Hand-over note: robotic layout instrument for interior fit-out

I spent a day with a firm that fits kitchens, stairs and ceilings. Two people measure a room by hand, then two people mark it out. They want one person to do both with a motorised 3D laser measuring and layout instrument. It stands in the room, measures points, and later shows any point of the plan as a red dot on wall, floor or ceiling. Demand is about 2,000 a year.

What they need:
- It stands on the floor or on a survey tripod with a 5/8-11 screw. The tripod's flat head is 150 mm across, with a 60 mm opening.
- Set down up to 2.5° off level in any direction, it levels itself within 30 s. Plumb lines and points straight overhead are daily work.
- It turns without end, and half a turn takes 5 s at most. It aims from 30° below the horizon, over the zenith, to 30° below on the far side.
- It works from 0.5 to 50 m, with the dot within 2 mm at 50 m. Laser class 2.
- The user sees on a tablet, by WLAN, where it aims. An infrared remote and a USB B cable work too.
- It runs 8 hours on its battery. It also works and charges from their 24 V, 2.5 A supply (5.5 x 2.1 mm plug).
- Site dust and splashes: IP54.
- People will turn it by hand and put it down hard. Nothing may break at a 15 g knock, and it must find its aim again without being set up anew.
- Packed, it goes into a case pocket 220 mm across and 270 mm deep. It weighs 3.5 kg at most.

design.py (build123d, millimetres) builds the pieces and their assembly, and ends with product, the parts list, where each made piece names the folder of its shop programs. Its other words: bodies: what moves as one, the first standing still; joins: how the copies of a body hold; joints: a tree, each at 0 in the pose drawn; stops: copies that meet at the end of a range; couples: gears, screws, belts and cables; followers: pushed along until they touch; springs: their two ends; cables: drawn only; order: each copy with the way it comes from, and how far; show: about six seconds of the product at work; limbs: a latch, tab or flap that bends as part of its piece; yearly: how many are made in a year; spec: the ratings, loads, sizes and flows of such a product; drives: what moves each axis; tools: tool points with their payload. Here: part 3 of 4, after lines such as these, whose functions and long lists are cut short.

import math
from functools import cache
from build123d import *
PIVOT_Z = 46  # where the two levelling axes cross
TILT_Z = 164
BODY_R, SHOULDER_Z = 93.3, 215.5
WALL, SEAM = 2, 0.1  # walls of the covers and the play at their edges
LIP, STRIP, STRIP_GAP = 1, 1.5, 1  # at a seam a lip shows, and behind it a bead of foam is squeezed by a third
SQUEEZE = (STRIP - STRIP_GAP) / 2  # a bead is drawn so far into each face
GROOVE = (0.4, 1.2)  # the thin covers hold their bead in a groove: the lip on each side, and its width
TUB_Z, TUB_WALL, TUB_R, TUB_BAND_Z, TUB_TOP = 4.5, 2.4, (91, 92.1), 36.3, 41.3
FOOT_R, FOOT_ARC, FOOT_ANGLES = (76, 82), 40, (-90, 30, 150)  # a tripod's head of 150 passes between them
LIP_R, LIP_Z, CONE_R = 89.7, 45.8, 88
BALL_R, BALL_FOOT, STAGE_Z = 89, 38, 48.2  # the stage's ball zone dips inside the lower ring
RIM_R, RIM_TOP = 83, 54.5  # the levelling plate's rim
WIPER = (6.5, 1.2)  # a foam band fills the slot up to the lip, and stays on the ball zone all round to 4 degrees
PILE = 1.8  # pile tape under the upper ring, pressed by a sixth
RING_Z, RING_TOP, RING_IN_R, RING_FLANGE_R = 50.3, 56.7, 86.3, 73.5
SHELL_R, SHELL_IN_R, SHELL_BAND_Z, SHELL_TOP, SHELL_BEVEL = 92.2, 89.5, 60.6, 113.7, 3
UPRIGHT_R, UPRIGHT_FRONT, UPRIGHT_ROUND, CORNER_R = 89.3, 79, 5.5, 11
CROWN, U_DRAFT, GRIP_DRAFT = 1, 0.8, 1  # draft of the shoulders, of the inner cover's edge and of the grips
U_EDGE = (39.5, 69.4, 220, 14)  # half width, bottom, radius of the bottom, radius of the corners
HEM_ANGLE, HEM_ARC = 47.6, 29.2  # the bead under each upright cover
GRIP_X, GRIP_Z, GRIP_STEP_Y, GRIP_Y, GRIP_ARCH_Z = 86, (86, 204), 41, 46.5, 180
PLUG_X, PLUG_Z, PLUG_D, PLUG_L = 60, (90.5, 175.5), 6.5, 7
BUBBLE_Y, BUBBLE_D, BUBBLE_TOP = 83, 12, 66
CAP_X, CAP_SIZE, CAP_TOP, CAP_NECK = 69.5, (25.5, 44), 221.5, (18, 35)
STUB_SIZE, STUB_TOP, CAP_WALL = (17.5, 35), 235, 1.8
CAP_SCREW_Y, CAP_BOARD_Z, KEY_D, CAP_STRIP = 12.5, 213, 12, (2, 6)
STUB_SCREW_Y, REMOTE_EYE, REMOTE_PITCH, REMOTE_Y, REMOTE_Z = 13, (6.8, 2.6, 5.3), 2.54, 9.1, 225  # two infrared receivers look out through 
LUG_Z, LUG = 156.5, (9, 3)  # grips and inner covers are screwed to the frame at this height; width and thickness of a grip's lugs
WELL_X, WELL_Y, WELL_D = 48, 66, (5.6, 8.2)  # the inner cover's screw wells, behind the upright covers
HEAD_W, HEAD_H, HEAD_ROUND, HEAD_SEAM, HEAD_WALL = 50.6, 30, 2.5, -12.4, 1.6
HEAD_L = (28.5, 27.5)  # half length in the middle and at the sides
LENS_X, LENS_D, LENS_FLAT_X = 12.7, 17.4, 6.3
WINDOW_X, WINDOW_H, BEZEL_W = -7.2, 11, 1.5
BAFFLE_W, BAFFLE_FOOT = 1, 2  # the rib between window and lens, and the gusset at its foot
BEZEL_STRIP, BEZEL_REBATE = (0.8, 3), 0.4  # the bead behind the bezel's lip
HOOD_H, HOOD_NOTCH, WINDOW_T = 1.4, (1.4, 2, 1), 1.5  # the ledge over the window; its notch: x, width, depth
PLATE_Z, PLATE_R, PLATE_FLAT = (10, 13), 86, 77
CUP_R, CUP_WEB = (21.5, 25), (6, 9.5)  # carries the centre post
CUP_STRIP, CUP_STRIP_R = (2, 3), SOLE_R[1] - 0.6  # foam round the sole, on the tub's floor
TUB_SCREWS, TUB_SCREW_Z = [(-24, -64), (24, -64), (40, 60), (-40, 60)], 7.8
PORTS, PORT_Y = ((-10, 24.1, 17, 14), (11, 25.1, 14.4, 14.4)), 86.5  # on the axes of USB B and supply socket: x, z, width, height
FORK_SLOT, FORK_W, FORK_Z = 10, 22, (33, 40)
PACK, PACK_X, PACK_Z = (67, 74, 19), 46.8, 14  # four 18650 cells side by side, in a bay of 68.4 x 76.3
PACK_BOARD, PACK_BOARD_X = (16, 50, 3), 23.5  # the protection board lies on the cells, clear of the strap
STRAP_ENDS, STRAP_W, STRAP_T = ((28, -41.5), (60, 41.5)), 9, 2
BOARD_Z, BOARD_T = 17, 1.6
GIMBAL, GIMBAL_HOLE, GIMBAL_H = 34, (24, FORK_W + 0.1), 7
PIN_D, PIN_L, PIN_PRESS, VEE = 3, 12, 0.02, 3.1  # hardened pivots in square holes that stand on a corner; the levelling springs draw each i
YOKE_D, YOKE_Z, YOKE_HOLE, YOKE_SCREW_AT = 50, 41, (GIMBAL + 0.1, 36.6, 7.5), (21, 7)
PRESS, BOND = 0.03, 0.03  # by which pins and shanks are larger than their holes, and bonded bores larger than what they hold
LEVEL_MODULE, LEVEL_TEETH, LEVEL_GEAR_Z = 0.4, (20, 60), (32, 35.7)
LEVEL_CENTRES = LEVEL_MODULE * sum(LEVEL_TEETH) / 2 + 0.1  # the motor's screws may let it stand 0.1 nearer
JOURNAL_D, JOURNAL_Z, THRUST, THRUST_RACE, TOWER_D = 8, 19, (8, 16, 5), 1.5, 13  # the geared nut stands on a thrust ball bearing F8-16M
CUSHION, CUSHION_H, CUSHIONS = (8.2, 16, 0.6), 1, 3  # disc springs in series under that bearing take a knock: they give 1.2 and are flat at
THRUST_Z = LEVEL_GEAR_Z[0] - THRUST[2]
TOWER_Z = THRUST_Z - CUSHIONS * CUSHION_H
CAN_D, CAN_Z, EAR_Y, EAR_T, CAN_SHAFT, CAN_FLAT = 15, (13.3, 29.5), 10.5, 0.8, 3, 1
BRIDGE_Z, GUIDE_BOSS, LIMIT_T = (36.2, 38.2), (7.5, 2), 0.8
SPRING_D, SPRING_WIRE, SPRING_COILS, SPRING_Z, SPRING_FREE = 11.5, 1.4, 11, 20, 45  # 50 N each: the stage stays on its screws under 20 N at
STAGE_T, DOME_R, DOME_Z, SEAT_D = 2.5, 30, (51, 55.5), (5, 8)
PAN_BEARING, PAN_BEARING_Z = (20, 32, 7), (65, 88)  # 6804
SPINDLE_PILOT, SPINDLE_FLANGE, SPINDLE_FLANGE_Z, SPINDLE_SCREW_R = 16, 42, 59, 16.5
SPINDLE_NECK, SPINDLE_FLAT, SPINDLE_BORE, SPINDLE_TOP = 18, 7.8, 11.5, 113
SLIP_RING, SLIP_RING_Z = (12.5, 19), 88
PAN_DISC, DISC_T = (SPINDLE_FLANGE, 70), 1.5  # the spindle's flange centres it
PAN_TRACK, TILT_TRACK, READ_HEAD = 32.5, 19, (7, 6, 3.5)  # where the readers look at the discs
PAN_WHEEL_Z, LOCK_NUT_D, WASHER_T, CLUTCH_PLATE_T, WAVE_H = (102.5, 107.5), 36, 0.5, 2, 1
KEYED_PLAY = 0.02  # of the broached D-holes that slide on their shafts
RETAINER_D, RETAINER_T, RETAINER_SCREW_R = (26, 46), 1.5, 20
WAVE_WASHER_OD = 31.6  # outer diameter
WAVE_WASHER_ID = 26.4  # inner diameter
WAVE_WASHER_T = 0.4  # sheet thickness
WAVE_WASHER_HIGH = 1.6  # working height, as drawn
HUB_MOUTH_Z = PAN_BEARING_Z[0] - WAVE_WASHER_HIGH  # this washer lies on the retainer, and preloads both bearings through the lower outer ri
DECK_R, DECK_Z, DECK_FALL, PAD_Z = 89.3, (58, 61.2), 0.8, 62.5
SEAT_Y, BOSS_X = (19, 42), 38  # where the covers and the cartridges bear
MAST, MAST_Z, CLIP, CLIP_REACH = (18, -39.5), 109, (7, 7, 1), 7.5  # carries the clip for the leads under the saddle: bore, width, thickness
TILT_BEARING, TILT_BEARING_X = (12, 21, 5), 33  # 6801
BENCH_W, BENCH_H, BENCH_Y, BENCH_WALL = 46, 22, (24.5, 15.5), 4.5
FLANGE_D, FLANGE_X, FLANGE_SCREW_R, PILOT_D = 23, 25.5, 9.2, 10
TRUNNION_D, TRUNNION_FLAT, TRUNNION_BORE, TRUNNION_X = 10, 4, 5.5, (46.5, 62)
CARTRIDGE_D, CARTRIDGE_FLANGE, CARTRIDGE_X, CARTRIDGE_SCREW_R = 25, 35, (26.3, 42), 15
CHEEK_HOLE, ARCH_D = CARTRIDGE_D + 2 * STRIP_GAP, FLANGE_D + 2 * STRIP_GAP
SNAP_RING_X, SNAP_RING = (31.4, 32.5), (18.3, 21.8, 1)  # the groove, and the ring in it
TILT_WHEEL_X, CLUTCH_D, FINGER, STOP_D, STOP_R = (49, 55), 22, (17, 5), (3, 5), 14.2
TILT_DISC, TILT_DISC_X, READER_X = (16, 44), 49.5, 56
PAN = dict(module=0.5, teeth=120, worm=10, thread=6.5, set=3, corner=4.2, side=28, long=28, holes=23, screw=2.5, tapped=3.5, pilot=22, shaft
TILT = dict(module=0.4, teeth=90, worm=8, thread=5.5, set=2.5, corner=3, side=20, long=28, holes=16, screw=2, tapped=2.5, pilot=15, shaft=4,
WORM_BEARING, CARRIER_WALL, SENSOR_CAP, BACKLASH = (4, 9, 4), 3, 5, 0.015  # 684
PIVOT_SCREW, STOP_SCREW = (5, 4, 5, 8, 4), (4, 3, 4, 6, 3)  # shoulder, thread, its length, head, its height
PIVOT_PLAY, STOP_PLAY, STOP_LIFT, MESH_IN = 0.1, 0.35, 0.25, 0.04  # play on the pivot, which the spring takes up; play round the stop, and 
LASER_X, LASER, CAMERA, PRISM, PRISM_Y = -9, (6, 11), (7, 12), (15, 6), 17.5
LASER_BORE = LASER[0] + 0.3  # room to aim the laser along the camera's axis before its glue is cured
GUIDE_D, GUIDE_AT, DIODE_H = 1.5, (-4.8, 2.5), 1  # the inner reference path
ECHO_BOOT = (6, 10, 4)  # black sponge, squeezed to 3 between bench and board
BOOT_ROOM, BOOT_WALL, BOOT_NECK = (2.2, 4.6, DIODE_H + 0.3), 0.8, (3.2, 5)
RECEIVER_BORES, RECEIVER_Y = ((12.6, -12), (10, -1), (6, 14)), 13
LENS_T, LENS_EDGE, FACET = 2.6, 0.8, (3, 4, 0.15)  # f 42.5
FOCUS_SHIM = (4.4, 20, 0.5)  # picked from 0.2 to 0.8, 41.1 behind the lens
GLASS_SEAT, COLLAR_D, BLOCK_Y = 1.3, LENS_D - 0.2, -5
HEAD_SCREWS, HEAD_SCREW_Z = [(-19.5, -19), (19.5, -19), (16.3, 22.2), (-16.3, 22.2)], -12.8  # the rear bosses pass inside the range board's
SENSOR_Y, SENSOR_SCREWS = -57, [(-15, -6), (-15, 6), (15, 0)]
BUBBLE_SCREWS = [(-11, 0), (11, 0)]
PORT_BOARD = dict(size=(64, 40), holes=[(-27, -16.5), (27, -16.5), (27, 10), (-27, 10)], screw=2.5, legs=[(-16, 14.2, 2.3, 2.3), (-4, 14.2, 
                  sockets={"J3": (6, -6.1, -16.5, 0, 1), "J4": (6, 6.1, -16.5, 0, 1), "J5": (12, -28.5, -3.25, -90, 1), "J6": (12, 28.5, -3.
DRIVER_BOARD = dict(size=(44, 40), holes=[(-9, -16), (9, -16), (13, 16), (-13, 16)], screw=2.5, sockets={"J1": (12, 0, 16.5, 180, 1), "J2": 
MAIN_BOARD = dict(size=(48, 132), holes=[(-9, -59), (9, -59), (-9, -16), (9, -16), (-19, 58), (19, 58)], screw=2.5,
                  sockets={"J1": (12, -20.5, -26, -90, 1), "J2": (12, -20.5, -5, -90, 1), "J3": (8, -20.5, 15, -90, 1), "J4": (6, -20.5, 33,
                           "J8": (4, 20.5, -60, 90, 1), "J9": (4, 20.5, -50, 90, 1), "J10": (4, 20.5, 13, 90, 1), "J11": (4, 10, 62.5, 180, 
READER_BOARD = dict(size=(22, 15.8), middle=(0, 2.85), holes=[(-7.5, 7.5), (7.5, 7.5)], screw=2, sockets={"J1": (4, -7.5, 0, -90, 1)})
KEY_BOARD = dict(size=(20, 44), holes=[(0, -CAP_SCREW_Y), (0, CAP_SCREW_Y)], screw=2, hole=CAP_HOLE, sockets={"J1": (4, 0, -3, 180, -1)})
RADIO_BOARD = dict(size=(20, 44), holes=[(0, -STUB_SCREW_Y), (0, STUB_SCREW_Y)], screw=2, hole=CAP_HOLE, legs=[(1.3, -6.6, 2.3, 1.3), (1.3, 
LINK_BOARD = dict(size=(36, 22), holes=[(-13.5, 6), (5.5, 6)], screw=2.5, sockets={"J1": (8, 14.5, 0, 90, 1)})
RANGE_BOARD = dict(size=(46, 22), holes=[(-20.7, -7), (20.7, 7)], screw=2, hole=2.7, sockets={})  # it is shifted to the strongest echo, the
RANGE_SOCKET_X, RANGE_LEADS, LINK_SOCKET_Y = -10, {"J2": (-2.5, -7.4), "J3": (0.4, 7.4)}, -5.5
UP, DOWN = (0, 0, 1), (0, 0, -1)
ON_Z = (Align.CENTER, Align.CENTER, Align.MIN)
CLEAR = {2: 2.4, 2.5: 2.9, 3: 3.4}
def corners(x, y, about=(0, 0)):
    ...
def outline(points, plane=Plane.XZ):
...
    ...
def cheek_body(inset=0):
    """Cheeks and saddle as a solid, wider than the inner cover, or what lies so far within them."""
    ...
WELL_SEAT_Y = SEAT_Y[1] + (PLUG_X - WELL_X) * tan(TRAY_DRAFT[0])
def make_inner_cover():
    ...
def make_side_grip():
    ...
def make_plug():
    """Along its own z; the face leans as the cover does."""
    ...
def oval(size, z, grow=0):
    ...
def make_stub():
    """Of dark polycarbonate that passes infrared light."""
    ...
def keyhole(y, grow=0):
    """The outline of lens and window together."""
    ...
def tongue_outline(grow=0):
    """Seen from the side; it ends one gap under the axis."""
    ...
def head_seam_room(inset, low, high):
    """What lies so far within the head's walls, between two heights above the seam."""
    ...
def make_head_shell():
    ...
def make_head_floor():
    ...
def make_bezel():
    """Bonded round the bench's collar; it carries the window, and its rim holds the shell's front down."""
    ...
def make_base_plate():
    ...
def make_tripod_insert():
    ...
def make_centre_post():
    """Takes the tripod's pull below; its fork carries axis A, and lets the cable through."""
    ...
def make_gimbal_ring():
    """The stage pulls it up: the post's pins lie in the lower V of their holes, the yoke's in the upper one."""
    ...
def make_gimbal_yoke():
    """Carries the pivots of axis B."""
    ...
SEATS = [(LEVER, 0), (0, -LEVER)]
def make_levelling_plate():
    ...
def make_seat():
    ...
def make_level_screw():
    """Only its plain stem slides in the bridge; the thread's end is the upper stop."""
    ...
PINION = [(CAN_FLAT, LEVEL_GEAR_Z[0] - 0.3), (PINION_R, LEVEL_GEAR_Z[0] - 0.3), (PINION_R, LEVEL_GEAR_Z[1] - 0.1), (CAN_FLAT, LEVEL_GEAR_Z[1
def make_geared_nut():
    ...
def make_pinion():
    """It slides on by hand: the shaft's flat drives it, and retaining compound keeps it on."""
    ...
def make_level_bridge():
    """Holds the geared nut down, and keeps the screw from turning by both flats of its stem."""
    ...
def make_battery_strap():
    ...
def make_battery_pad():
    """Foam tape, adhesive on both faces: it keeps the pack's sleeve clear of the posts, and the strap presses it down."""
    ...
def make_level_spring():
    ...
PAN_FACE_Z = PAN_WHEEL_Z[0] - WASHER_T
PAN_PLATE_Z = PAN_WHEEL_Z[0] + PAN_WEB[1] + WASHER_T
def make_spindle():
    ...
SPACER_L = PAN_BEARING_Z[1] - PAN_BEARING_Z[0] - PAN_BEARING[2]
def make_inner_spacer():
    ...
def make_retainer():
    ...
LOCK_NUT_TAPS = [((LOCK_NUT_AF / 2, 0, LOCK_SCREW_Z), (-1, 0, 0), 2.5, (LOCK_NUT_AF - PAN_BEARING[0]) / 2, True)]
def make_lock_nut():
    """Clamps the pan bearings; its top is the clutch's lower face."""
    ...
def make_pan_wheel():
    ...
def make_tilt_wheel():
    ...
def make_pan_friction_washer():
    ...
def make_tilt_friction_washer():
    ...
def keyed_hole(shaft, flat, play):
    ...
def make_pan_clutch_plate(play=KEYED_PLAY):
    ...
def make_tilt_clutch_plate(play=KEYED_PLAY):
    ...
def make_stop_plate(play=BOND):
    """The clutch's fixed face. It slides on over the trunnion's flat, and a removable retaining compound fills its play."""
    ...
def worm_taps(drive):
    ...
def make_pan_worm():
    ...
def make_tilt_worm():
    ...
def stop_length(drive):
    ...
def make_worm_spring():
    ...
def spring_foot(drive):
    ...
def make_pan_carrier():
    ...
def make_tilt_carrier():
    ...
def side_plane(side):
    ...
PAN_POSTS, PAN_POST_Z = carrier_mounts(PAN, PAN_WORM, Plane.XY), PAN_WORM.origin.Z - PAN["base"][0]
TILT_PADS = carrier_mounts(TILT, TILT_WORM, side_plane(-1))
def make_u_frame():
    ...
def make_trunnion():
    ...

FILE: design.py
TILT_WAVE_X = TILT_BEARING_X + TILT_BEARING[2]
CARTRIDGE = [(FLANGE_D / 2, CARTRIDGE_X[0]), (CARTRIDGE_D / 2 - 0.01, CARTRIDGE_X[0], 0.4), (CARTRIDGE_D / 2 - 0.01, BOSS_X), (CARTRIDGE_FLANGE / 2, BOSS_X, 0.3), (CARTRIDGE_FLANGE / 2, CARTRIDGE_X[1], 0.3), (8.7, CARTRIDGE_X[1], 0.3),
             (8.7, TILT_WAVE_X + WAVE_H), (TILT_BEARING[1] / 2, TILT_WAVE_X + WAVE_H), (TILT_BEARING[1] / 2, FLANGE_X + 2.5, 0.4), (FLANGE_D / 2, FLANGE_X + 2.5)]


def make_cartridge():
    with BuildPart() as cartridge:
        turn(CARTRIDGE)
        bores([(0, 0)], SNAP_RING[1], *SNAP_RING_X)
        bores(CARTRIDGE_SCREWS, CLEAR[2], BOSS_X, CARTRIDGE_X[1])
        bores(STOPS, STOP_D[0] - PRESS, BOSS_X, CARTRIDGE_X[1])
    return cartridge.part


def make_trunnion_felt():
    return ring(13, TILT_BEARING[1], 2)


TILT_NUT_X = TILT_WHEEL_X[1] + WASHER_T + CLUTCH_PLATE_T + WAVE_H
HUB_PILOT, HUB_MOUTH = 2 * TRUNNION_FLAT - 0.2, TRUNNION_D + 0.4
DISC_HUB = [(HUB_PILOT / 2, TRUNNION_X[0], (HUB_MOUTH - HUB_PILOT) / 2), (14, TRUNNION_X[0], 0.3), (14, TILT_DISC_X), (TILT_DISC[0] / 2 - 0.02, TILT_DISC_X), (TILT_DISC[0] / 2 - 0.02, TILT_NUT_X, 0.4), (HUB_PILOT / 2, TILT_NUT_X)]


def make_disc_hub():
    """Keyed by the trunnion's flat, and clamped by its nut."""
    with BuildPart() as hub:
        turn(DISC_HUB)
        extrude(keyed_hole(TRUNNION_D, TRUNNION_FLAT, KEYED_PLAY), TILT_NUT_X, mode=Mode.SUBTRACT)
    return hub.part


def bench_plan(front=BENCH_Y[0]):
    x, back, inner = BENCH_W / 2, BENCH_Y[1], BENCH_W / 2 - BENCH_WALL
    return outline([(-x, -front), (x, -front), (x, back), (inner, back), (inner, RECEIVER_Y, 2.5), (5, RECEIVER_Y), (5, BLOCK_Y, 2.5), (-inner, BLOCK_Y, 2.5), (-inner, back), (-x, back)], Plane.XY)


PRISM_X, LENS_Y = LASER_X / 2, BENCH_Y[0] + GLASS_SEAT
BENCH_SIDES = [Plane((0, 0, 0), x_dir=axis.x_dir, z_dir=axis.z_dir) for axis in (LEFT, RIGHT)]
BENCH_TAPS = [*taps(FLANGE_SCREWS, BENCH_W / 2, -1, 2, BENCH_WALL, True, BENCH_SIDES[0]), *taps(FLANGE_SCREWS, BENCH_W / 2, -1, 2, 4.2, plane=BENCH_SIDES[1]),
              *taps(HEAD_SCREWS[:2], -BENCH_H / 2, 1, 2, 4), *taps(RANGE_BOARD["holes"], -BENCH_Y[1], 1, 2, 5.2, plane=Plane.XZ)]
BENCH_TAPS[0] = (*BENCH_TAPS[0][:3], 4.2, False)  # this one ends in the front block


def prism_pocket():
    with BuildSketch(front_plane(LENS_Y)) as sketch:
        with Locations((PRISM_X, 0)):
            RectangleRounded(PRISM[0] + 2.4, PRISM[1] + 2.4, 2.2)
    return sketch.sketch


def make_optical_bench():
    with BuildPart() as bench:
        extrude(bench_plan(), BENCH_H / 2, both=True)
        posts([(LENS_X, 0)], COLLAR_D, BENCH_Y[0], LENS_Y, 0, Plane.XZ)  # the lens is bonded on this collar, which also keeps the laser's light from the receiver
        extrude(prism_pocket(), PRISM_Y - LENS_Y, mode=Mode.SUBTRACT)
        bores([(LASER_X, 0)], LASER_BORE, PRISM_Y, -BLOCK_Y, Plane.XZ)
        bores([GUIDE_AT], GUIDE_D + 0.1, PRISM_Y, -BLOCK_Y, Plane.XZ)
        bores([(0, 0)], CAMERA[0] + 0.1, PRISM_Y, -BLOCK_Y - 1, Plane.XZ)
        for d, end in RECEIVER_BORES:
            bores([(LENS_X, 0)], d, LENS_Y, -end, Plane.XZ)
        for side in BENCH_SIDES:
            bores([(0, 0)], PILOT_D, BENCH_W / 2, BENCH_W / 2 - 2.5, side)
        bores([(0, 0)], TRUNNION_BORE, BENCH_W / 2, BENCH_W / 2 - BENCH_WALL - 0.5, BENCH_SIDES[0])
        tap(BENCH_TAPS)
    return bench.part


def make_focus_shim():
    with BuildPart() as shim:
        with BuildSketch():
            RectangleRounded(*FOCUS_SHIM[:2], 0.5)
            with Locations((0, RANGE_BOARD["holes"][1][1])):
                Circle(1.1, mode=Mode.SUBTRACT)
        extrude(amount=FOCUS_SHIM[2])
    return shim.part


def make_echo_boot():
    return ring(*ECHO_BOOT)


def make_reference_boot():
    """Black silicone; no reference light leaves it. The funnel finds the guide as the board goes on."""
    (width, length, height), (neck, top), bore = BOOT_ROOM, BOOT_NECK, GUIDE_D / 2 - 0.05
    with BuildPart() as boot:
        with BuildSketch():
            RectangleRounded(width + 2 * BOOT_WALL, length + 2 * BOOT_WALL, 1.2)
        extrude(amount=height + BOOT_WALL, taper=2)
        posts([(0, 0)], neck, height, top, 2)
        with BuildSketch():
            RectangleRounded(width, length, 0.4)
        extrude(amount=height, taper=2, mode=Mode.SUBTRACT)
        turn([(0, height), (bore, height), (bore, top - 0.8), (bore + 0.5, top), (0, top)], Mode.SUBTRACT)
    return boot.part


SWITCH_H = 5


def make_key():
    """Its skirt seals: it is squeezed by a tenth between the board and the cap's roof."""
    roof, foot, hem, r = CAP_TOP - CAP_WALL, CAP_BOARD_Z + SWITCH_H + 0.2, CAP_BOARD_Z - 0.7, KEY_D / 2
    with BuildPart() as key:
        turn([(0, foot), (2, foot), (2.2, CAP_TOP - 1.3), (r - 1.2, CAP_TOP - 1.3), (r - 0.35, roof - 1.2), (r - 0.2, hem), (r + 1.1, hem), (r + 1, roof), (r + 0.05, roof), (r, CAP_TOP - 0.1, 0.4), (0, CAP_TOP - 0.1)])
    return key.part


# ======== Boards


def board(sizes):
    with BuildPart() as part:
        with BuildSketch():
            with Locations(sizes.get("middle", (0, 0))):
                RectangleRounded(*sizes["size"], 1.5)
            with Locations(*sizes["holes"]):
                Circle(sizes.get("hole", sizes["screw"] + 0.2) / 2, mode=Mode.SUBTRACT)
            for x, y, width, height in sizes.get("legs", ()):
                with Locations((x, y)):
                    RectangleRounded(width, height, min(width, height) / 2 - 0.1, mode=Mode.SUBTRACT)
        extrude(amount=BOARD_T)
    return part.part


def make_port_board():
    return board(PORT_BOARD)


def make_driver_board():
    return board(DRIVER_BOARD)


def make_main_board():
    return board(MAIN_BOARD)


def make_reader_board():
    return board(READER_BOARD)


def make_range_board():
    return board(RANGE_BOARD)


def make_link_board():
    return board(LINK_BOARD)


def make_key_board():
    return board(KEY_BOARD)


def make_radio_board():
    return board(RADIO_BOARD)


# ======== Bought parts

PAN_HEADS = {2: (4, 1.6), 2.2: (4.2, 1.8), 2.5: (5, 2.1), 3: (5.6, 2.4)}


@cache
def make_screw(d, length, head="pan"):
    """ISO 7045, ISO 4762, ISO 10642 or ISO 4026."""
    r = d / 2
    with BuildPart() as screw:
        if head == "pan":
            across, high = PAN_HEADS[d]
            turn([(0, -length), (r, -length, 0.12 * d), (r, 0), (across / 2, 0), (across / 2, high, 0.45 * high), (0, high)])
            with Locations((0, 0, high)):
                for turned in (0, 90):
                    Box(0.9 * d, 0.2 * d, high, rotation=(0, 0, turned), mode=Mode.SUBTRACT)
        else:
            top = {"cap": [(r, 0), (0.95 * d, 0), (0.95 * d, d, 0.1 * d), (0, d)], "sunk": [(r, -0.62 * d), (1.12 * d, 0), (0, 0)], "set": [(r, 0), (0, 0)]}[head]
            turn([(0, -length), (r, -length, 0.12 * d), *top])
            with BuildSketch(Plane.XY.offset(top[-1][1])):
                RegularPolygon((0.25 if head == "set" else 0.35) * d, 6, major_radius=False)
            extrude(amount=-0.45 * d, mode=Mode.SUBTRACT)
    return screw.part


def make_shoulder_screw(sizes, length):
    """The shoulder's foot is the origin."""
    shoulder, d, threaded, head, high = sizes
    with BuildPart() as screw:
        turn([(0, -threaded), (d / 2, -threaded, 0.12 * d), (d / 2, 0), (shoulder / 2, 0), (shoulder / 2, length), (head / 2, length), (head / 2, length + high, 0.3), (0, length + high)])
        with BuildSketch(Plane.XY.offset(length + high)):
            RegularPolygon(shoulder / 4, 6, major_radius=False)
        extrude(amount=-0.6 * high, mode=Mode.SUBTRACT)
    return screw.part


def make_pin(d, length):
    with BuildPart() as pin:
        turn([(0, 0), (d / 2, 0, 0.1 * d), (d / 2, length, 0.1 * d), (0, length)])
    return pin.part


def make_disc_spring():
    """DIN 2093, as it stands under the stage's load."""
    inner, outer, thick, land = CUSHION[0] / 2, CUSHION[1] / 2, CUSHION[2], 0.3
    with BuildPart() as spring:
        turn([(inner, 0), (inner + land, 0), (outer, CUSHION_H - thick), (outer, CUSHION_H), (outer - land, CUSHION_H), (inner, thick)])
    return spring.part


def wave_washer_helper(radius):
    turns = [math.radians(10 * i) for i in range(36)]
    wave = (WAVE_WASHER_HIGH - WAVE_WASHER_T) / 2
    return Edge.make_spline([(radius * math.cos(a), radius * math.sin(a), wave + wave * math.cos(3 * a)) for a in turns], periodic=True)


def make_wave_washer_washer():
    with BuildPart() as washer:
        sheet = Face.make_surface_from_curves(wave_washer_helper(WAVE_WASHER_ID / 2), wave_washer_helper(WAVE_WASHER_OD / 2))  # the waved underside
        extrude(sheet, amount=WAVE_WASHER_T, dir=(0, 0, 1))
    return washer.part


def make_bearing_inner(sizes):
    bore, outside, width = sizes
    lip = (bore + 0.32 * (outside - bore)) / 2
    with BuildPart() as part:
        turn([(bore / 2, 0, 0.2), (lip, 0), (lip, width), (bore / 2, width, 0.2)])
    return part.part


def make_bearing_outer(sizes):
    bore, outside, width = sizes
    with BuildPart() as part:
        inner, lip = (bore + 0.32 * (outside - bore)) / 2 + 0.03, (outside - 0.3 * (outside - bore)) / 2
        turn([(inner, 0.3), (lip, 0.3), (lip, 0), (outside / 2, 0, 0.2), (outside / 2, width, 0.2), (lip, width), (lip, width - 0.3), (inner, width - 0.3)])
    return part.part


def make_round_nut(thread, outside, height):
    with BuildPart() as nut:
        add(ring(thread, outside, height))
        with PolarLocations(outside / 2, 4):
            Box(3, 3, 3 * height, mode=Mode.SUBTRACT)
    return nut.part

def make_snap_ring():
    with BuildPart() as snap_ring:
        add(ring(*SNAP_RING))
        Box(5, SNAP_RING[1], 3, align=(Align.CENTER, Align.MAX, Align.CENTER), mode=Mode.SUBTRACT)
    return snap_ring.part


def make_stepper(drive):
    """Flange on z = 0; the rear cap holds the shaft's magnet and its angle sensor."""
    with BuildPart() as motor:
        with BuildSketch():
            Rectangle(drive["side"], drive["side"])
            chamfer(vertices(), drive["side"] / 10)
        extrude(amount=-drive["long"])
        Cylinder(drive["pilot"] / 2, 1.5, align=ON_Z)
        posts([(0, 0)], 18, -drive["long"], -drive["long"] - SENSOR_CAP, 0)
        bores([(0, 0)], drive["shaft"] + 0.1, 1.5, -drive["long"])
        bores(corners(drive["holes"] / 2, drive["holes"] / 2), drive["screw"], 0, -drive["tapped"])
    return motor.part


def make_stepper_shaft(drive):
    with BuildPart() as shaft:
        turn([(0, 0.1 - drive["long"]), (drive["shaft"] / 2, 0.1 - drive["long"]), (drive["shaft"] / 2, drive["out"], 0.3), (0, drive["out"])])
    return shaft.part


def make_level_motor():
    with BuildPart() as motor:
        posts([(0, 0)], CAN_D, CAN_Z[0], CAN_Z[1], 0)
        with BuildSketch(Plane.XY.offset(CAN_Z[1])):
            Circle(CAN_D / 2)
            SlotCenterToCenter(2 * EAR_Y, 5, rotation=90)
        extrude(amount=EAR_T)
        posts([(0, 0)], 6, CAN_Z[1], CAN_Z[1] + EAR_T + 0.9, 0)
        bores([(0, -EAR_Y), (0, EAR_Y)], 2.2, CAN_Z[1], CAN_Z[1] + EAR_T)
        bores([(0, 0)], CAN_SHAFT + 0.1, LEVEL_GEAR_Z[0], CAN_Z[1] - 6)
    return motor.part


def make_level_motor_shaft():
    with BuildPart() as shaft:
        turn([(0, CAN_Z[1] - 5.9), (CAN_SHAFT / 2, CAN_Z[1] - 5.9), (CAN_SHAFT / 2, LEVEL_GEAR_Z[1] - 0.2, 0.2), (0, LEVEL_GEAR_Z[1] - 0.2)])
        with Locations((CAN_FLAT, 0, PINION[0][1])):  # the pinion stands on the flat's end
            Box(CAN_SHAFT, CAN_SHAFT, PIVOT_Z, align=(Align.MIN, Align.CENTER, Align.MIN), mode=Mode.SUBTRACT)
    return shaft.part


def make_limit_sensor():
    """Looks up at the levelling plate."""
    with BuildPart() as sensor:
        with BuildSketch():
            SlotCenterToCenter(2 * EAR_Y, 5, rotation=90)
        extrude(amount=LIMIT_T)
        Box(5, 8, 2.6, align=ON_Z)
        bores([(0, -EAR_Y), (0, EAR_Y)], 2.2, 0, LIMIT_T)
    return sensor.part


def make_battery():
    with BuildPart() as pack:
        with BuildSketch(Plane.YZ):
            with Locations((0, PACK[2] / 2)):
                SlotOverall(PACK[1], PACK[2])
        extrude(amount=PACK[0] / 2, both=True)
        with Locations((PACK_BOARD_X, 0, PACK[2])):
            Box(*PACK_BOARD, align=ON_Z)
    return pack.part


def make_slip_ring():
    with BuildPart() as case:
        turn([(0, 0), (SLIP_RING[0] / 2, 0), (SLIP_RING[0] / 2, SLIP_RING[1]), (2.55, SLIP_RING[1]), (2.55, SLIP_RING[1] - 3), (3.55, SLIP_RING[1] - 3), (3.55, 4), (0, 4)])
    return case.part


def make_slip_ring_rotor():
    with BuildPart() as rotor:
        posts([(0, 0)], 7, 4.05, SLIP_RING[1] - 3.05, 0)
        posts([(0, 0)], 5, SLIP_RING[1] - 4, SLIP_RING[1] + 3, 0)
    return rotor.part


def make_well_unit():
    """Circular level or infrared receiver, on its two-screw foot."""
    with BuildPart() as unit:
        with BuildSketch():
            SlotCenterToCenter(math.dist(*BUBBLE_SCREWS), 5.2)
        extrude(amount=1)
        r, top = BUBBLE_D / 2, BUBBLE_TOP - DECK_Z[1]
        turn([(0, 0), (r, 0), (r, top + 0.6), (r - 1, top + 0.6), (2, top + 1.2), (0, top + 1.2)])
        bores(BUBBLE_SCREWS, 2.2, 0, 1)
    return unit.part


def make_tilt_sensor():
    with BuildPart() as sensor:
        with BuildSketch():
            RectangleRounded(36, 19, 2)
        extrude(amount=1.6)
        Box(22, 19, 9, align=ON_Z)
        bores(SENSOR_SCREWS, 2.2, 0, 1.6)
    return sensor.part


SOCKET_H, PLUG_REACH = 4.3, 4.5


@cache
def make_socket(ways):
    """JST GH with its latching plug, which leaves to -y."""
    with BuildPart() as socket:
        with Locations((0, -0.4, 0)):
            Box(1.25 * ways + 3.25, 4.1, SOCKET_H, align=ON_Z)
        with Locations((0, -PLUG_REACH / 2, SOCKET_H / 2)):
            Box(1.25 * ways + 1.25, PLUG_REACH, SOCKET_H - 1)
    return socket.part


FLAT_SOCKET, FLAT_REACH, FLAT_CABLE = (8.1, 5.6, 2), 4.4, (4.5, 0.3)


def make_flat_socket():
    """Hirose FH12, 8 ways at 0.5; the flat cable leaves to -y."""
    with BuildPart() as socket:
        with Locations((0, -FLAT_REACH, 0)):
            Box(*FLAT_SOCKET, align=(Align.CENTER, Align.MIN, Align.MIN))
        with Locations((0, -FLAT_REACH, FLAT_SOCKET[2] / 2)):
            Box(FLAT_CABLE[0] + 0.1, 7, FLAT_CABLE[1] + 0.1, mode=Mode.SUBTRACT)
    return socket.part


def make_stub_receiver():
    """On its three leads; it looks to -y."""
    height = REMOTE_Z - CAP_BOARD_Z
    with BuildPart() as receiver:
        with GridLocations(REMOTE_PITCH, 0, 3, 1):
            Box(0.6, 0.4, height, align=ON_Z)
        with Locations((0, 0, height)):
            Box(*REMOTE_EYE, align=ON_Z)
    return receiver.part


def make_usb_socket():
    """USB B; the mouth is at y = 0 and looks to +y."""
    with BuildPart() as socket:
        Box(12, 16.3, 11, align=(Align.CENTER, Align.MAX, Align.MIN))
        with BuildSketch(Plane.XZ):
            with Locations((0, 5.5)):
                Rectangle(8.5, 7.8)
                Rectangle(5.6, 3.2, mode=Mode.SUBTRACT)
        extrude(amount=9, mode=Mode.SUBTRACT)
    return socket.part


def make_dc_socket():
    """For a 5.5 x 2.1 plug; the mouth is at y = 0 and looks to +y."""
    with BuildPart() as socket:
        Box(9, 14.5, 11, align=(Align.CENTER, Align.MAX, Align.MIN))
        with BuildSketch(Plane.XZ):
            with Locations((0, 6.5)):
                Circle(3.15)
                Circle(1, mode=Mode.SUBTRACT)
        extrude(amount=9.5, mode=Mode.SUBTRACT)
    return socket.part


def make_stick_socket():
    """USB A, upright, short body."""
    with BuildPart() as socket:
        Box(5.8, 13.2, 10, align=ON_Z)
        with Locations((0, 0, 1)):
            Box(4.55, 12.05, 9, align=ON_Z, mode=Mode.SUBTRACT)
    return socket.part


def make_wlan_stick():
    with BuildPart() as stick:
        with Locations((0, 0, 1)):
            Box(4.5, 12, 12, align=ON_Z)
        with Locations((0, 0, 13)):
            Box(7, 15, 6.5, align=ON_Z)
    return stick.part


def make_block(*size):
    with BuildPart() as block:
        Box(*size, align=ON_Z)
    return block.part


def make_switch():
    with BuildPart() as switch:
        Box(6, 6, 3.4, align=ON_Z)
        Cylinder(1.75, SWITCH_H, align=ON_Z)
    return switch.part


def make_camera():
    with BuildPart() as camera:
        posts([(0, 0)], CAMERA[0], -1, CAMERA[1], 0)
        with Locations((0, 0, -2)):
            Box(CAMERA[0] + 0.8, CAMERA[0] + 1.5, 1.3, align=ON_Z)
    return camera.part


def make_lens():
    """Plano-convex, with a flat on the window's side and the near-range facet on its back."""
    r = LENS_D / 2 - 0.05
    with BuildPart() as lens:
        with BuildSketch(Plane.XZ):
            with BuildLine():
                Polyline((0, LENS_T), (0, 0), (r, 0), (r, LENS_EDGE))
                TangentArc((0, LENS_T), (r, LENS_EDGE), tangent=(1, 0))
            make_face()
        revolve(axis=Axis.Z)
        split(bisect_by=Plane.YZ.offset(LENS_FLAT_X + 0.05 - LENS_X), keep=Keep.TOP)
        (width, height, rise), x = FACET, -RECEIVER_BORES[0][0] / 2 + 1
        with BuildSketch(Plane.XZ):
            with BuildLine():
                Polyline((x, -rise - 0.1), (x, 0), (x + width, 0), (x + width, -0.1))
                TangentArc((x, -rise - 0.1), (x + width, -0.1), tangent=(1, 0))
            make_face()
        extrude(amount=height / 2, both=True)
    return lens.part


def make_window():
    left, right, half = WINDOW_X + 0.05, LENS_FLAT_X - BAFFLE_W - 0.05, WINDOW_H / 2 - 0.05
    with BuildPart() as window:
        extrude(outline([(left, -half, 0.4), (right - BAFFLE_FOOT, -half), (right, BAFFLE_FOOT - half), (right, half - HOOD_H), (left, half - HOOD_H)], Plane.XY), WINDOW_T, dir=UP)
    return window.part


def make_seam_strip(body, x, z, groove=GROOVE):
    """A bead of foam, as it lies in the seam of that cover between the two x and the two z."""
    with BuildPart() as strip:
        add(seam_band(body, *groove, STRIP))
        with Locations((sum(x) / 2, 0, z[0])):
            Box(x[1] - x[0], 2 * STRIP, z[1] - z[0], align=ON_Z, mode=Mode.INTERSECT)
    return strip.part


def make_inner_gasket():
    """One bead on each inner cover: from the well up its edge, down the cheek, round the cartridge, over the saddle, and back on the other side."""
    with BuildPart() as edge:
        add(edge_room(STRIP_GAP + SQUEEZE))
        for room in (front_room(LIP + 0.75 * STRIP), u_opening(-SQUEEZE)):
            add(room, mode=Mode.SUBTRACT)
    collar = RIGHT.offset(CARTRIDGE_X[0]) * ring(CARTRIDGE_D - 2 * SQUEEZE, CHEEK_HOLE + 2 * SQUEEZE, STRIP)
    with BuildPart() as gasket:
        add(make_seam_strip(cheek_body, (-SEAM_X - 0.5, SEAM_X + 0.5), (SHELL_TOP, SHOULDER_Z)))
        bores([(0, TILT_Z)], CHEEK_HOLE, -U_EDGE[0], U_EDGE[0], Plane.YZ)
        add([edge.part, edge.part.mirror(Plane.YZ), collar, collar.mirror(Plane.YZ)])
        split(bisect_by=Plane.XZ, keep=Keep.TOP)
    return gasket.part


def make_grip_strip():
    with BuildPart() as strip:
        add(grip_room(STRIP_GAP + SQUEEZE))
        for room in (grip_room(STRIP, WALL), grip_window(-SQUEEZE)):
            add(room, mode=Mode.SUBTRACT)
    return strip.part


def make_hem_strip():
    """The bead under an upright cover, from the inner cover to the grip."""
    with BuildPart() as strip:
        with BuildSketch(Plane.XZ.rotated((0, 0, -HEM_ARC / 2))):
            with Locations((UPRIGHT_R - WALL, SHELL_TOP - SQUEEZE - 0.05)):
                Rectangle(WALL - LIP, STRIP, align=Align.MIN)
        revolve(axis=Axis.Z, revolution_arc=HEM_ARC)
    return strip.part


def make_head_strip():
    """One run: from a trunnion's ring down the tongue's flank, round the floor's rim, and up to the other ring."""
    with BuildPart() as flanks:
        extrude(outline(tongue_outline(STRIP), Plane.YZ), HEAD_W / 2 - SQUEEZE, both=True)
        Box(HEAD_W - 2 * (SQUEEZE + STRIP), 2 * HEAD_L[0], HEAD_H, mode=Mode.SUBTRACT)
        bores([(0, 0)], ARCH_D, -HEAD_W, HEAD_W, Plane.YZ)
    with BuildPart() as strip:
        add(head_seam_room(HEAD_WALL / 2, 0, STRIP))
        add(head_seam_room(HEAD_WALL / 2 + STRIP, -STRIP, 2 * STRIP), mode=Mode.SUBTRACT)
        add(flanks.part)
        extrude(outline(tongue_outline(), Plane.YZ), HEAD_W, both=True, mode=Mode.SUBTRACT)
        split(bisect_by=Plane.XZ, keep=Keep.TOP)
    return strip.part


def make_bezel_strip():
    with BuildPart() as strip:
        for grow, mode in ((BEZEL_STRIP[0], Mode.ADD), (0, Mode.SUBTRACT)):
            extrude(keyhole(BENCH_Y[0], BEZEL_W - BEZEL_REBATE + grow), BEZEL_STRIP[1], mode=mode)
    return strip.part


def make_cap_strip():
    """Foam ring round the neck of stub and key cap; it draws their boards up against the shoulder."""
    with BuildPart() as strip:
        for grow, mode in ((CAP_STRIP[0], Mode.ADD), (0, Mode.SUBTRACT)):
            extrude(oval(CAP_NECK, (SHOULDER_Z + CAP_TOP - CAP_WALL) / 2, grow), CAP_STRIP[1] / 2, both=True, mode=mode)
    return strip.part


def make_cable_clip():
    """Nylon P-clip; the screw stands at the origin, and the cables run along x."""
    bore, width, thick = CLIP
    with BuildPart() as clip:
        with BuildSketch(Plane.YZ):
            with Locations((-CLIP_REACH, bore / 2 + thick)):
                Circle(bore / 2 + thick)
            with Locations((-CLIP_REACH, 0)):
                Rectangle(CLIP_REACH + 4, 2 * thick, align=(Align.MIN, Align.MIN))
            with Locations((-CLIP_REACH, bore / 2 + thick)):
                Circle(bore / 2, mode=Mode.SUBTRACT)
        extrude(amount=width / 2, both=True)
        bores([(0, 0)], CLEAR[3], 0, 2 * thick)
    return clip.part


def make_rod(d, length):
    with BuildPart() as rod:
        Cylinder(d / 2, length, align=ON_Z)
    return rod.part


# ======== Assembly


def on(plane, z=0, x=0, y=0, turned=0):
    return plane.location * Location((x, y, z), (0, 0, turned))


def seated(places, z, plane=Plane.XY, way=1):
    """Where screws bear, with their heads on the way side of the plane."""
    return [on(plane, z, x, y) * Rotation(0 if way > 0 else 180, 0, 0) for x, y in places]


def set_screw_place(hole, length, shaft):
    """Its tip bears at the distance shaft from the axis."""
    z, along = hole[0][2], Vector(hole[1])
    return Plane(Vector(0, 0, z) - along * (shaft + length), z_dir=-along).location


def cover_plane(side, front, z, y, x=PLUG_X):
    return Plane((side * x, -front * y, z), x_dir=(side, 0, 0), z_dir=(0, -front, 0))


BOARDS = {"Port board-1": (PORT_PLANE, PORT_BOARD), "Driver board-1": (LEVEL_BOARD_PLANE, DRIVER_BOARD), "Driver board-2": (DRIVER_PLANE, DRIVER_BOARD), "Main board-1": (MAIN_PLANE, MAIN_BOARD),
          **{f"Reader board-{k + 1}": (plane, READER_BOARD) for k, plane in enumerate(READERS)}, "Radio board-1": (RADIO_PLANE, RADIO_BOARD), "Key board-1": (KEY_PLANE, KEY_BOARD), "Link board-1": (LINK_PLANE, LINK_BOARD)}
SOCKETS = {ways: [(name, ref) for name, (_, sizes) in BOARDS.items() for ref, socket in sizes["sockets"].items() if socket[0] == ways] for ways in (4, 6, 8, 12)}


def socket_place(name, ref):
    plane, sizes = BOARDS[name]
    _, x, y, turned, side = sizes["sockets"][ref]
    return on(plane, BOARD_T * (side > 0), x, y, turned) * Rotation(0, 0 if side > 0 else 180, 0)


HALVES = [Rotation(0, 0, 0), Rotation(0, 0, 180)]
REAR_BEAD = Location((0, -SQUEEZE, 0))  # lies on a rear cover, and is squeezed by the front one
HEAD, SIGHT = Plane.XY.offset(TILT_Z), Plane((0, 0, TILT_Z), x_dir=(1, 0, 0), z_dir=(0, -1, 0))
COVER_SCREWS = [(side, front) for front in (-1, 1) for side in (-1, 1)]  # rear pair, front pair
PACKS, WORMS = [(s * PACK_X, 0) for s in (1, -1)], ((PAN, PAN_WORM), (TILT, TILT_WORM))
STRAP_TURN = math.degrees(math.atan2(STRAP_ENDS[1][1] - STRAP_ENDS[0][1], STRAP_ENDS[1][0] - STRAP_ENDS[0][0]))
STRAP_MIDDLE = (STRAP_ENDS[0][0] + STRAP_ENDS[1][0]) / 2
FELT_X, SEAM_X, GUIDE_END = FLANGE_X + 3.2, U_EDGE[0] + U_DRAFT, DIODE_H + 0.3 - BENCH_Y[1] - FOCUS_SHIM[2]

if __name__ == "__main__":
    foot, battery, pad, strap, spring, seat, pin = make_foot(), make_battery(), make_battery_pad(), make_battery_strap(), make_level_spring(), make_seat(), make_pin(PIN_D, PIN_L)
    geared_nut, pinion, level_screw, cushion, bridge = make_geared_nut(), make_pinion(), make_level_screw(), make_disc_spring(), make_level_bridge()
    level_motor, level_shaft, limit_sensor, driver_board, reader_board = make_level_motor(), make_level_motor_shaft(), make_limit_sensor(), make_driver_board(), make_reader_board()
    inner, outer = ({sizes: make(sizes) for sizes in (PAN_BEARING, TILT_BEARING, WORM_BEARING)} for make in (make_bearing_inner, make_bearing_outer))
    pan_washer, tilt_washer, trunnion, cartridge, felt = make_pan_friction_washer(), make_tilt_friction_washer(), make_trunnion(), make_cartridge(), make_trunnion_felt()
    trunnion_nut, stop_pin, stop_sleeve, read_head, well_unit = make_round_nut(TRUNNION_D, 18, 3.5), make_pin(STOP_D[0], 10), ring(*STOP_D, 5), make_block(*READ_HEAD), make_well_unit()
    lower_shell, cover_a, cover_b, inner_cover, grip, plug = make_lower_shell(), make_upright_cover_a(), make_upright_cover_b(), make_inner_cover(), make_side_grip(), make_plug()
    inner_gasket = make_inner_gasket()
    assembly = Compound(children=[
        Location() * make_base_plate(),  # Base plate-1
        Location() * make_base_tub(),  # Base tub-1
        *[Rotation(0, 0, angle) * foot for angle in FOOT_ANGLES],  # Foot
        *[at * make_screw(3, 6) for at in seated(TUB_SCREWS, TUB_SCREW_Z, way=-1)],  # Tub screw
        Location() * make_port_cap(),  # Port cap-1
        Location() * make_lower_ring(),  # Lower ring-1
        Location((0, 0, LIP_Z - WIPER[0])) * ring(2 * (LIP_R + 0.05 - WIPER[1]), 2 * (LIP_R + 0.05), WIPER[0]),  # Waist wiper-1
        Location((0, 0, TUB_Z + TUB_WALL)) * ring(2 * CUP_STRIP_R, 2 * (CUP_STRIP_R + CUP_STRIP[0]), CUP_STRIP[1]),  # Cup strip-1
        on(LEVEL) * make_centre_post(),  # Centre post-1
        Location() * make_tripod_insert(),  # Tripod insert-1
        *[at * make_screw(3, 8) for at in seated(POST_SCREWS, CUP_WEB[0], LEVEL, -1)],  # Post screw
        *[Location((x, y, PLATE_Z[1])) * pad for x, y in PACKS],  # Battery pad
        *[half * Location((PACK_X, 0, PACK_Z)) * battery for half in HALVES],  # Battery
        *[Location((s * STRAP_MIDDLE, 0, PACK_Z + PACK[2]), (0, 0, s * STRAP_TURN)) * strap for s in (1, -1)],  # Battery strap
        *[at * make_screw(3, 6) for at in seated(STRAP_POSTS, PACK_Z + PACK[2] + STRAP_T)],  # Strap screw
        on(PORT_PLANE) * make_port_board(),  # Port board-1
        Location((PORTS[0][0], PORT_Y, BOARD_Z + BOARD_T)) * make_usb_socket(),  # USB socket-1
        Location((PORTS[1][0], PORT_Y, BOARD_Z + BOARD_T)) * make_dc_socket(),  # Supply socket-1
        *[on(plane) * driver_board for plane in (LEVEL_BOARD_PLANE, DRIVER_PLANE)],  # Driver board
        *[at * make_screw(2.5, 6) for at in seated(BOARD_POSTS, BOARD_Z + BOARD_T)],  # Base board screw
        *[on(lift, x=LEVEL_CENTRES) * level_motor for lift in LIFTS],  # Level motor
        *[on(lift, x=LEVEL_CENTRES) * level_shaft for lift in LIFTS],  # Level motor shaft
        *[on(lift, x=LEVEL_CENTRES) * pinion for lift in LIFTS],  # Pinion
        *[on(lift, TOWER_Z + (k + k % 2) * CUSHION_H) * Rotation(180 * (k % 2), 0, 0) * cushion for lift in LIFTS for k in range(CUSHIONS)],  # Disc spring
        *[on(lift, THRUST_Z) * ring(THRUST[0] + 0.2, THRUST[1], THRUST_RACE) for lift in LIFTS],  # Thrust bearing lower
        *[on(lift, THRUST_Z + THRUST_RACE) * ring(THRUST[0], THRUST[1] - 0.2, THRUST[2] - THRUST_RACE) for lift in LIFTS],  # Thrust bearing upper
        *[on(lift, turned=180 / LEVEL_TEETH[1]) * geared_nut for lift in LIFTS],  # Geared nut
        *[on(lift) * level_screw for lift in LIFTS],  # Level screw
        *[on(lift) * bridge for lift in LIFTS],  # Level bridge
        *[on(lift, BRIDGE_Z[1], LEVEL_CENTRES) * limit_sensor for lift in LIFTS],  # Limit sensor
        *[at * make_screw(2, 14) for at in seated(MOTOR_POSTS, BRIDGE_Z[1] + LIMIT_T)],  # Bridge screw
        *[Location((x, y, SPRING_Z)) * spring for x, y in SPRING_SEATS],  # Level spring
        on(LEVEL, PIVOT_Z) * make_gimbal_ring(),  # Gimbal ring-1
        *[on(LEVEL, PIVOT_Z, turned=a) * Rotation(0, 90, 0) * Location((0, 0, across / 2 + 0.2)) * pin for a, across in ((90, FORK_SLOT), (270, FORK_SLOT), (0, GIMBAL_HOLE[0]), (180, GIMBAL_HOLE[0]))],  # Gimbal pin
        on(LEVEL) * make_gimbal_yoke(),  # Gimbal yoke-1
        *[at * make_screw(2.5, 14) for at in seated(YOKE_SCREWS, YOKE_Z, LEVEL, -1)],  # Yoke screw
        on(LEVEL) * make_levelling_plate(),  # Levelling plate-1
        *[on(LEVEL, 0, x, y) * seat for x, y in SEATS],  # Seat
        on(LEVEL) * make_stage_ring(),  # Stage ring-1
        *[at * make_screw(2.5, 6) for at in seated(STAGE_SCREWS, STAGE_Z - 2, LEVEL, -1)],  # Stage ring screw
        Location((0, 0, RIM_TOP)) * ring(2 * RIM_R - 4.4, 2 * RIM_R - 0.4, PILE),  # Pan felt-1
        on(LEVEL) * make_spindle(),  # Spindle-1
        *[at * make_screw(3, 8, "sunk") for at in seated(SPINDLE_SCREWS, SPINDLE_FLANGE_Z - 0.04, LEVEL)],  # Spindle screw
        Location((0, 0, DOME_Z[1])) * ring(*PAN_DISC, DISC_T),  # Pan disc-1
        Location((0, 0, SLIP_RING_Z)) * make_slip_ring(),  # Slip ring-1
        Location((0, 0, SLIP_RING_Z)) * make_slip_ring_rotor(),  # Slip ring rotor-1
        *[Location((0, 0, z)) * inner[PAN_BEARING] for z in PAN_BEARING_Z],  # Pan bearing inner
        *[Location((0, 0, z)) * outer[PAN_BEARING] for z in PAN_BEARING_Z],  # Pan bearing outer
        Location((0, 0, PAN_BEARING_Z[1] - SPACER_L)) * make_inner_spacer(),  # Inner spacer-1
        Location((0, 0, HUB_MOUTH_Z)) * make_wave_washer_washer(),  # Pan bearing spring-1
        Location((0, 0, HUB_MOUTH_Z - RETAINER_T)) * make_retainer(),  # Retainer-1
        *[at * make_screw(2, 6) for at in seated(RETAINER_SCREWS, HUB_MOUTH_Z - RETAINER_T, way=-1)],  # Retainer screw
        Rotation(0, 0, -90) * make_lock_nut(),  # Lock nut-1
        Rotation(0, 0, -90) * set_screw_place(LOCK_NUT_TAPS[0], 5, PAN_BEARING[0] / 2) * make_screw(2.5, 5, "set"),  # Lock nut screw-1
        *[Location((0, 0, z)) * pan_washer for z in (PAN_FACE_Z, PAN_PLATE_Z - WASHER_T)],  # Pan friction washer
        Location((0, 0, PAN_WORM.origin.Z)) * make_pan_wheel(),  # Pan wheel-1
        on(LEVEL, PAN_PLATE_Z) * make_pan_clutch_plate(),  # Pan clutch plate-1
        Location((0, 0, PAN_PLATE_Z + CLUTCH_PLATE_T)) * ring(SPINDLE_NECK + 2, 28, WAVE_H),  # Pan clutch spring-1
        Location((0, 0, PAN_PLATE_Z + CLUTCH_PLATE_T + WAVE_H)) * make_round_nut(SPINDLE_NECK, 30, 4),  # Pan clutch nut-1
        Location() * make_u_frame(),  # U-frame-1
        Location() * make_upper_ring(),  # Upper ring-1
        *[at * make_screw(2.5, 6) for at in seated(RING_SCREWS, DECK_Z[0] - 2, way=-1)],  # Upper ring screw
        on(PAN_WORM) * make_pan_carrier(),  # Pan carrier-1
        on(PAN_WORM, -PAN["face"]) * make_stepper(PAN),  # Pan motor-1
        on(PAN_WORM, -PAN["face"]) * make_stepper_shaft(PAN),  # Pan motor shaft-1
        on(PAN_WORM) * make_pan_worm(),  # Pan worm-1
        on(PAN_WORM) * set_screw_place(worm_taps(PAN)[0], 3, PAN["shaft"] / 2) * make_screw(PAN["set"], 3, "set"),  # Pan worm screw-1
        *[at * make_screw(PAN["screw"], 6) for at in seated(corners(PAN["holes"] / 2, PAN["holes"] / 2), CARRIER_WALL - PAN["face"], PAN_WORM)],  # Pan motor screw
        on(Plane.XY, PAN_POST_Z, *PAN_POSTS[0]) * make_shoulder_screw(PIVOT_SCREW, PAN["pivot_l"]),  # Pan pivot screw-1
        on(Plane.XY, PAN_POST_Z - STOP_LIFT, *PAN_POSTS[1]) * make_shoulder_screw(STOP_SCREW, stop_length(PAN)),  # Pan stop screw-1
        on(TILT_WORM) * make_tilt_carrier(),  # Tilt carrier-1
        on(TILT_WORM, -TILT["face"]) * make_stepper(TILT),  # Tilt motor-1
        on(TILT_WORM, -TILT["face"]) * make_stepper_shaft(TILT),  # Tilt motor shaft-1
        on(TILT_WORM) * make_tilt_worm(),  # Tilt worm-1
        on(TILT_WORM) * set_screw_place(worm_taps(TILT)[0], 2.5, TILT["shaft"] / 2) * make_screw(TILT["set"], 2.5, "set"),  # Tilt worm screw-1
        *[at * make_screw(TILT["screw"], 5, "cap") for at in seated(corners(TILT["holes"] / 2, TILT["holes"] / 2), CARRIER_WALL - TILT["face"], TILT_WORM)],  # Tilt motor screw
        on(side_plane(-1), BOSS_X, *TILT_PADS[0]) * make_shoulder_screw(PIVOT_SCREW, TILT["pivot_l"]),  # Tilt pivot screw-1

        on(side_plane(-1), BOSS_X - STOP_LIFT, *TILT_PADS[1]) * make_shoulder_screw(STOP_SCREW, stop_length(TILT)),  # Tilt stop screw-1
        *[on(plane) * Location(spring_foot(drive)) * make_worm_spring() for drive, plane in WORMS],  # Worm spring
        *[on(plane, drive["far"]) * inner[WORM_BEARING] for drive, plane in WORMS],  # Worm bearing inner
        *[on(plane, drive["far"]) * outer[WORM_BEARING] for drive, plane in WORMS],  # Worm bearing outer
        *[on(axis) * trunnion for axis in (LEFT, RIGHT)],  # Trunnion
        *[at * make_screw(2, 6, "cap") for axis in (LEFT, RIGHT) for at in seated(FLANGE_SCREWS, FLANGE_X, axis)],  # Trunnion screw
        *[on(axis, HEAD_W / 2 - HEAD_WALL) * ring(FLANGE_D - 2 * SQUEEZE, ARCH_D + 2 * SQUEEZE, STRIP) for axis in (LEFT, RIGHT)],  # Trunnion strip
        *[on(axis) * cartridge for axis in (LEFT, RIGHT)],  # Cartridge
        *[at * make_screw(2, 8) for axis in (LEFT, RIGHT) for at in seated(CARTRIDGE_SCREWS, CARTRIDGE_X[1], axis)],  # Cartridge screw
        *[on(axis, TILT_BEARING_X) * inner[TILT_BEARING] for axis in (LEFT, RIGHT)],  # Tilt bearing inner
        *[on(axis, TILT_BEARING_X) * outer[TILT_BEARING] for axis in (LEFT, RIGHT)],  # Tilt bearing outer
        *[on(axis, SNAP_RING_X[0]) * make_snap_ring() for axis in (LEFT, RIGHT)],  # Snap ring
        *[on(axis, FELT_X) * felt for axis in (LEFT, RIGHT)],  # Trunnion felt
        on(LEFT, TILT_WAVE_X) * ring(17.6, 20.6, WAVE_H),  # Bearing spring-1
        on(RIGHT, TILT_WAVE_X) * ring(17.6, 20.8, WAVE_H),  # Bearing shim-1
        *[on(LEFT, BOSS_X + 0.5, x, y) * stop_pin for x, y in STOPS],  # Stop pin
        *[on(LEFT, CARTRIDGE_X[1] + 1.5, x, y) * stop_sleeve for x, y in STOPS],  # Stop sleeve
        on(LEFT, BENCH_W / 2 - BENCH_WALL - 0.5) * ring(TRUNNION_BORE - 0.5, TRUNNION_BORE - 0.1, 45),  # Cable sleeve-1
        on(LEFT, TRUNNION_X[0]) * make_stop_plate(),  # Stop plate-1
        *[on(LEFT, x) * tilt_washer for x in (TILT_WHEEL_X[0] - WASHER_T, TILT_WHEEL_X[1])],  # Tilt friction washer
        on(LEFT, sum(TILT_WHEEL_X) / 2) * make_tilt_wheel(),  # Tilt wheel-1
        on(LEFT, TILT_WHEEL_X[1] + WASHER_T) * make_tilt_clutch_plate(),  # Tilt clutch plate-1
        on(LEFT, TILT_NUT_X - WAVE_H) * ring(TRUNNION_D + 0.5, 16, WAVE_H),  # Tilt clutch spring-1
        *[on(axis, TILT_NUT_X) * trunnion_nut for axis in (LEFT, RIGHT)],  # Trunnion nut
        on(RIGHT) * make_disc_hub(),  # Disc hub-1
        on(RIGHT, TILT_DISC_X) * ring(*TILT_DISC, DISC_T),  # Tilt disc-1
        *[on(plane) * reader_board for plane in READERS],  # Reader board
        *[on(plane, -READ_HEAD[2]) * read_head for plane in READERS],  # Read head
        *[at * make_screw(2, 6) for plane in READERS for at in seated(READER_BOARD["holes"], BOARD_T, plane)],  # Reader screw
        Location((*MAST, MAST_Z)) * make_cable_clip(),  # Cable clip-1
        Location((*MAST, MAST_Z + 2 * CLIP[2])) * make_screw(3, 6),  # Clip screw-1
        on(SENSOR_PLANE) * make_tilt_sensor(),  # Tilt sensor-1
        *[at * make_screw(2, 6) for at in seated(SENSOR_SCREWS, 1.6, SENSOR_PLANE)],  # Tilt sensor screw
        on(WELLS[0]) * well_unit,  # Bubble-1
        on(WELLS[1]) * well_unit,  # Infrared receiver-1
        *[half * make_well_seal() for half in HALVES],  # Well seal
        *[at * make_screw(2, 4) for well in WELLS for at in seated(BUBBLE_SCREWS, 1, well)],  # Well screw
        on(MAIN_PLANE) * make_main_board(),  # Main board-1
        on(LINK_PLANE) * make_link_board(),  # Link board-1
        on(LINK_PLANE, BOARD_T, 0, LINK_SOCKET_Y) * make_flat_socket(),  # Link socket-1
        *[at * make_screw(2.5, 6) for plane, sizes in ((DRIVER_PLANE, DRIVER_BOARD), (MAIN_PLANE, MAIN_BOARD), (LINK_PLANE, LINK_BOARD)) for at in seated(sizes["holes"], BOARD_T, plane)],  # Upper board screw
        *[socket_place(*where) * make_socket(4) for where in SOCKETS[4]],  # Socket 4
        *[socket_place(*where) * make_socket(6) for where in SOCKETS[6]],  # Socket 6
        *[socket_place(*where) * make_socket(8) for where in SOCKETS[8]],  # Socket 8
        *[socket_place(*where) * make_socket(12) for where in SOCKETS[12]],  # Socket 12
        on(HEAD) * make_optical_bench(),  # Optical bench-1
        on(SIGHT, PRISM_Y - 0.5 - LASER[1], LASER_X) * make_rod(*LASER),  # Laser-1
        on(SIGHT, -BLOCK_Y) * make_camera(),  # Camera-1
        on(SIGHT, PRISM_Y, PRISM_X) * make_block(*PRISM, PRISM[1]),  # Beam combiner-1
        on(SIGHT, -RECEIVER_BORES[1][1], LENS_X) * make_rod(RECEIVER_BORES[1][0] - 0.1, 1),  # Filter-1
        on(SIGHT, GUIDE_END, *GUIDE_AT) * make_rod(GUIDE_D, PRISM_Y - GUIDE_END),  # Light guide-1
        *[on(RANGE_PLANE, BOARD_T, turned=a) * Location((RANGE_BOARD["holes"][1][0], 0, 0)) * make_focus_shim() for a in (0, 180)],  # Focus shim
        on(SIGHT, -(RECEIVER_Y + BENCH_Y[1] + FOCUS_SHIM[2] + ECHO_BOOT[2]) / 2, LENS_X) * make_echo_boot(),  # Echo boot-1
        on(RANGE_PLANE, BOARD_T, *GUIDE_AT) * make_reference_boot(),  # Reference boot-1
        on(RANGE_PLANE) * make_range_board(),  # Range board-1
        on(RANGE_PLANE, BOARD_T, RANGE_SOCKET_X, turned=-90) * make_flat_socket(),  # Head socket-1
        *[at * make_screw(2, 6) for at in seated(RANGE_BOARD["holes"], 0, RANGE_PLANE, -1)],  # Range board screw
        on(HEAD) * make_head_shell(),  # Head shell-1
        on(HEAD) * make_head_floor(),  # Head floor-1
        *[on(HEAD) * half * make_head_strip() for half in HALVES],  # Head strip
        *[at * make_screw(2, 5) for at in seated(HEAD_SCREWS[:2], HEAD_SCREW_Z, HEAD, -1)],  # Head front screw
        *[at * make_screw(2.2, 6.5) for at in seated(HEAD_SCREWS[2:], HEAD_SCREW_Z, HEAD, -1)],  # Head rear screw
        on(HEAD) * make_bezel(),  # Bezel-1
        on(HEAD) * make_bezel_strip(),  # Bezel strip-1
        on(SIGHT, LENS_Y, LENS_X) * make_lens(),  # Lens-1
        on(SIGHT, LENS_Y) * make_window(),  # Window-1
        *[half * inner_cover for half in HALVES],  # Inner cover
        *[half * inner_gasket for half in HALVES],  # Inner gasket
        *[on(cover_plane(*where, LUG_Z, WELL_SEAT_Y + WALL, WELL_X)) * make_screw(2.5, 6) for where in COVER_SCREWS],  # Inner cover screw
        *[REAR_BEAD * half * make_seam_strip(upright_body, (SEAM_X + STRIP_GAP + SQUEEZE, CAP_X - CAP_NECK[0] / 2), (GRIP_Z[1], SHOULDER_Z)) for half in HALVES],  # Shoulder strip
        *[REAR_BEAD * half * make_seam_strip(upright_body, (CAP_X + CAP_NECK[0] / 2, BODY_R), (GRIP_Z[1] + STRIP_GAP, SHOULDER_Z)) for half in HALVES],  # Corner strip
        *[REAR_BEAD * half * make_seam_strip(shell_body, (0, BODY_R), (RING_TOP + 0.4, GRIP_Z[0] - STRIP_GAP), (LIP, STRIP)) for half in HALVES],  # Shell strip
        *[half * make_grip_strip() for half in HALVES],  # Grip strip
        *[Rotation(0, 0, turned + side * HEM_ANGLE) * make_hem_strip() for turned, side in ((0, -1), (180, 1), (0, 1), (180, -1))],  # Hem strip
        Location((0, 0, DECK_Z[0] - STRIP)) * ring(2 * SHELL_IN_R - 3.4, 2 * SHELL_IN_R + 0.6, STRIP),  # Skirt strip-1
        *[Location((side * CAP_X, 0, 0)) * make_cap_strip() for side in (-1, 1)],  # Cap strip
        *[half * lower_shell for half in HALVES],  # Lower shell
        *[half * cover_a for half in HALVES],  # Upright cover A
        *[half * cover_b for half in HALVES],  # Upright cover B
        *[half * grip for half in HALVES],  # Side grip
        *[on(cover_plane(*where, LUG_Z, SEAT_Y[1] + LUG[1])) * make_screw(2.5, 8) for where in COVER_SCREWS],  # Grip screw
        *[on(cover_plane(*where, z, y + 2)) * make_screw(2.5, 6) for z, y in zip(PLUG_Z, SEAT_Y) for where in COVER_SCREWS],  # Cover screw
        *[on(cover_plane(*where, PLUG_Z[0], plug_y(SHELL_R) - 0.1)) * plug for where in COVER_SCREWS],  # Dark plug
        *[on(cover_plane(*where, PLUG_Z[1], plug_y(UPRIGHT_R) - 0.1)) * plug for where in COVER_SCREWS],  # Yellow plug
        Location((-CAP_X, 0, 0)) * make_stub(),  # Stub-1
        on(RADIO_PLANE) * make_radio_board(),  # Radio board-1
        on(RADIO_PLANE, BOARD_T) * make_stick_socket(),  # Stick socket-1
        on(RADIO_PLANE, BOARD_T) * make_wlan_stick(),  # WLAN stick-1
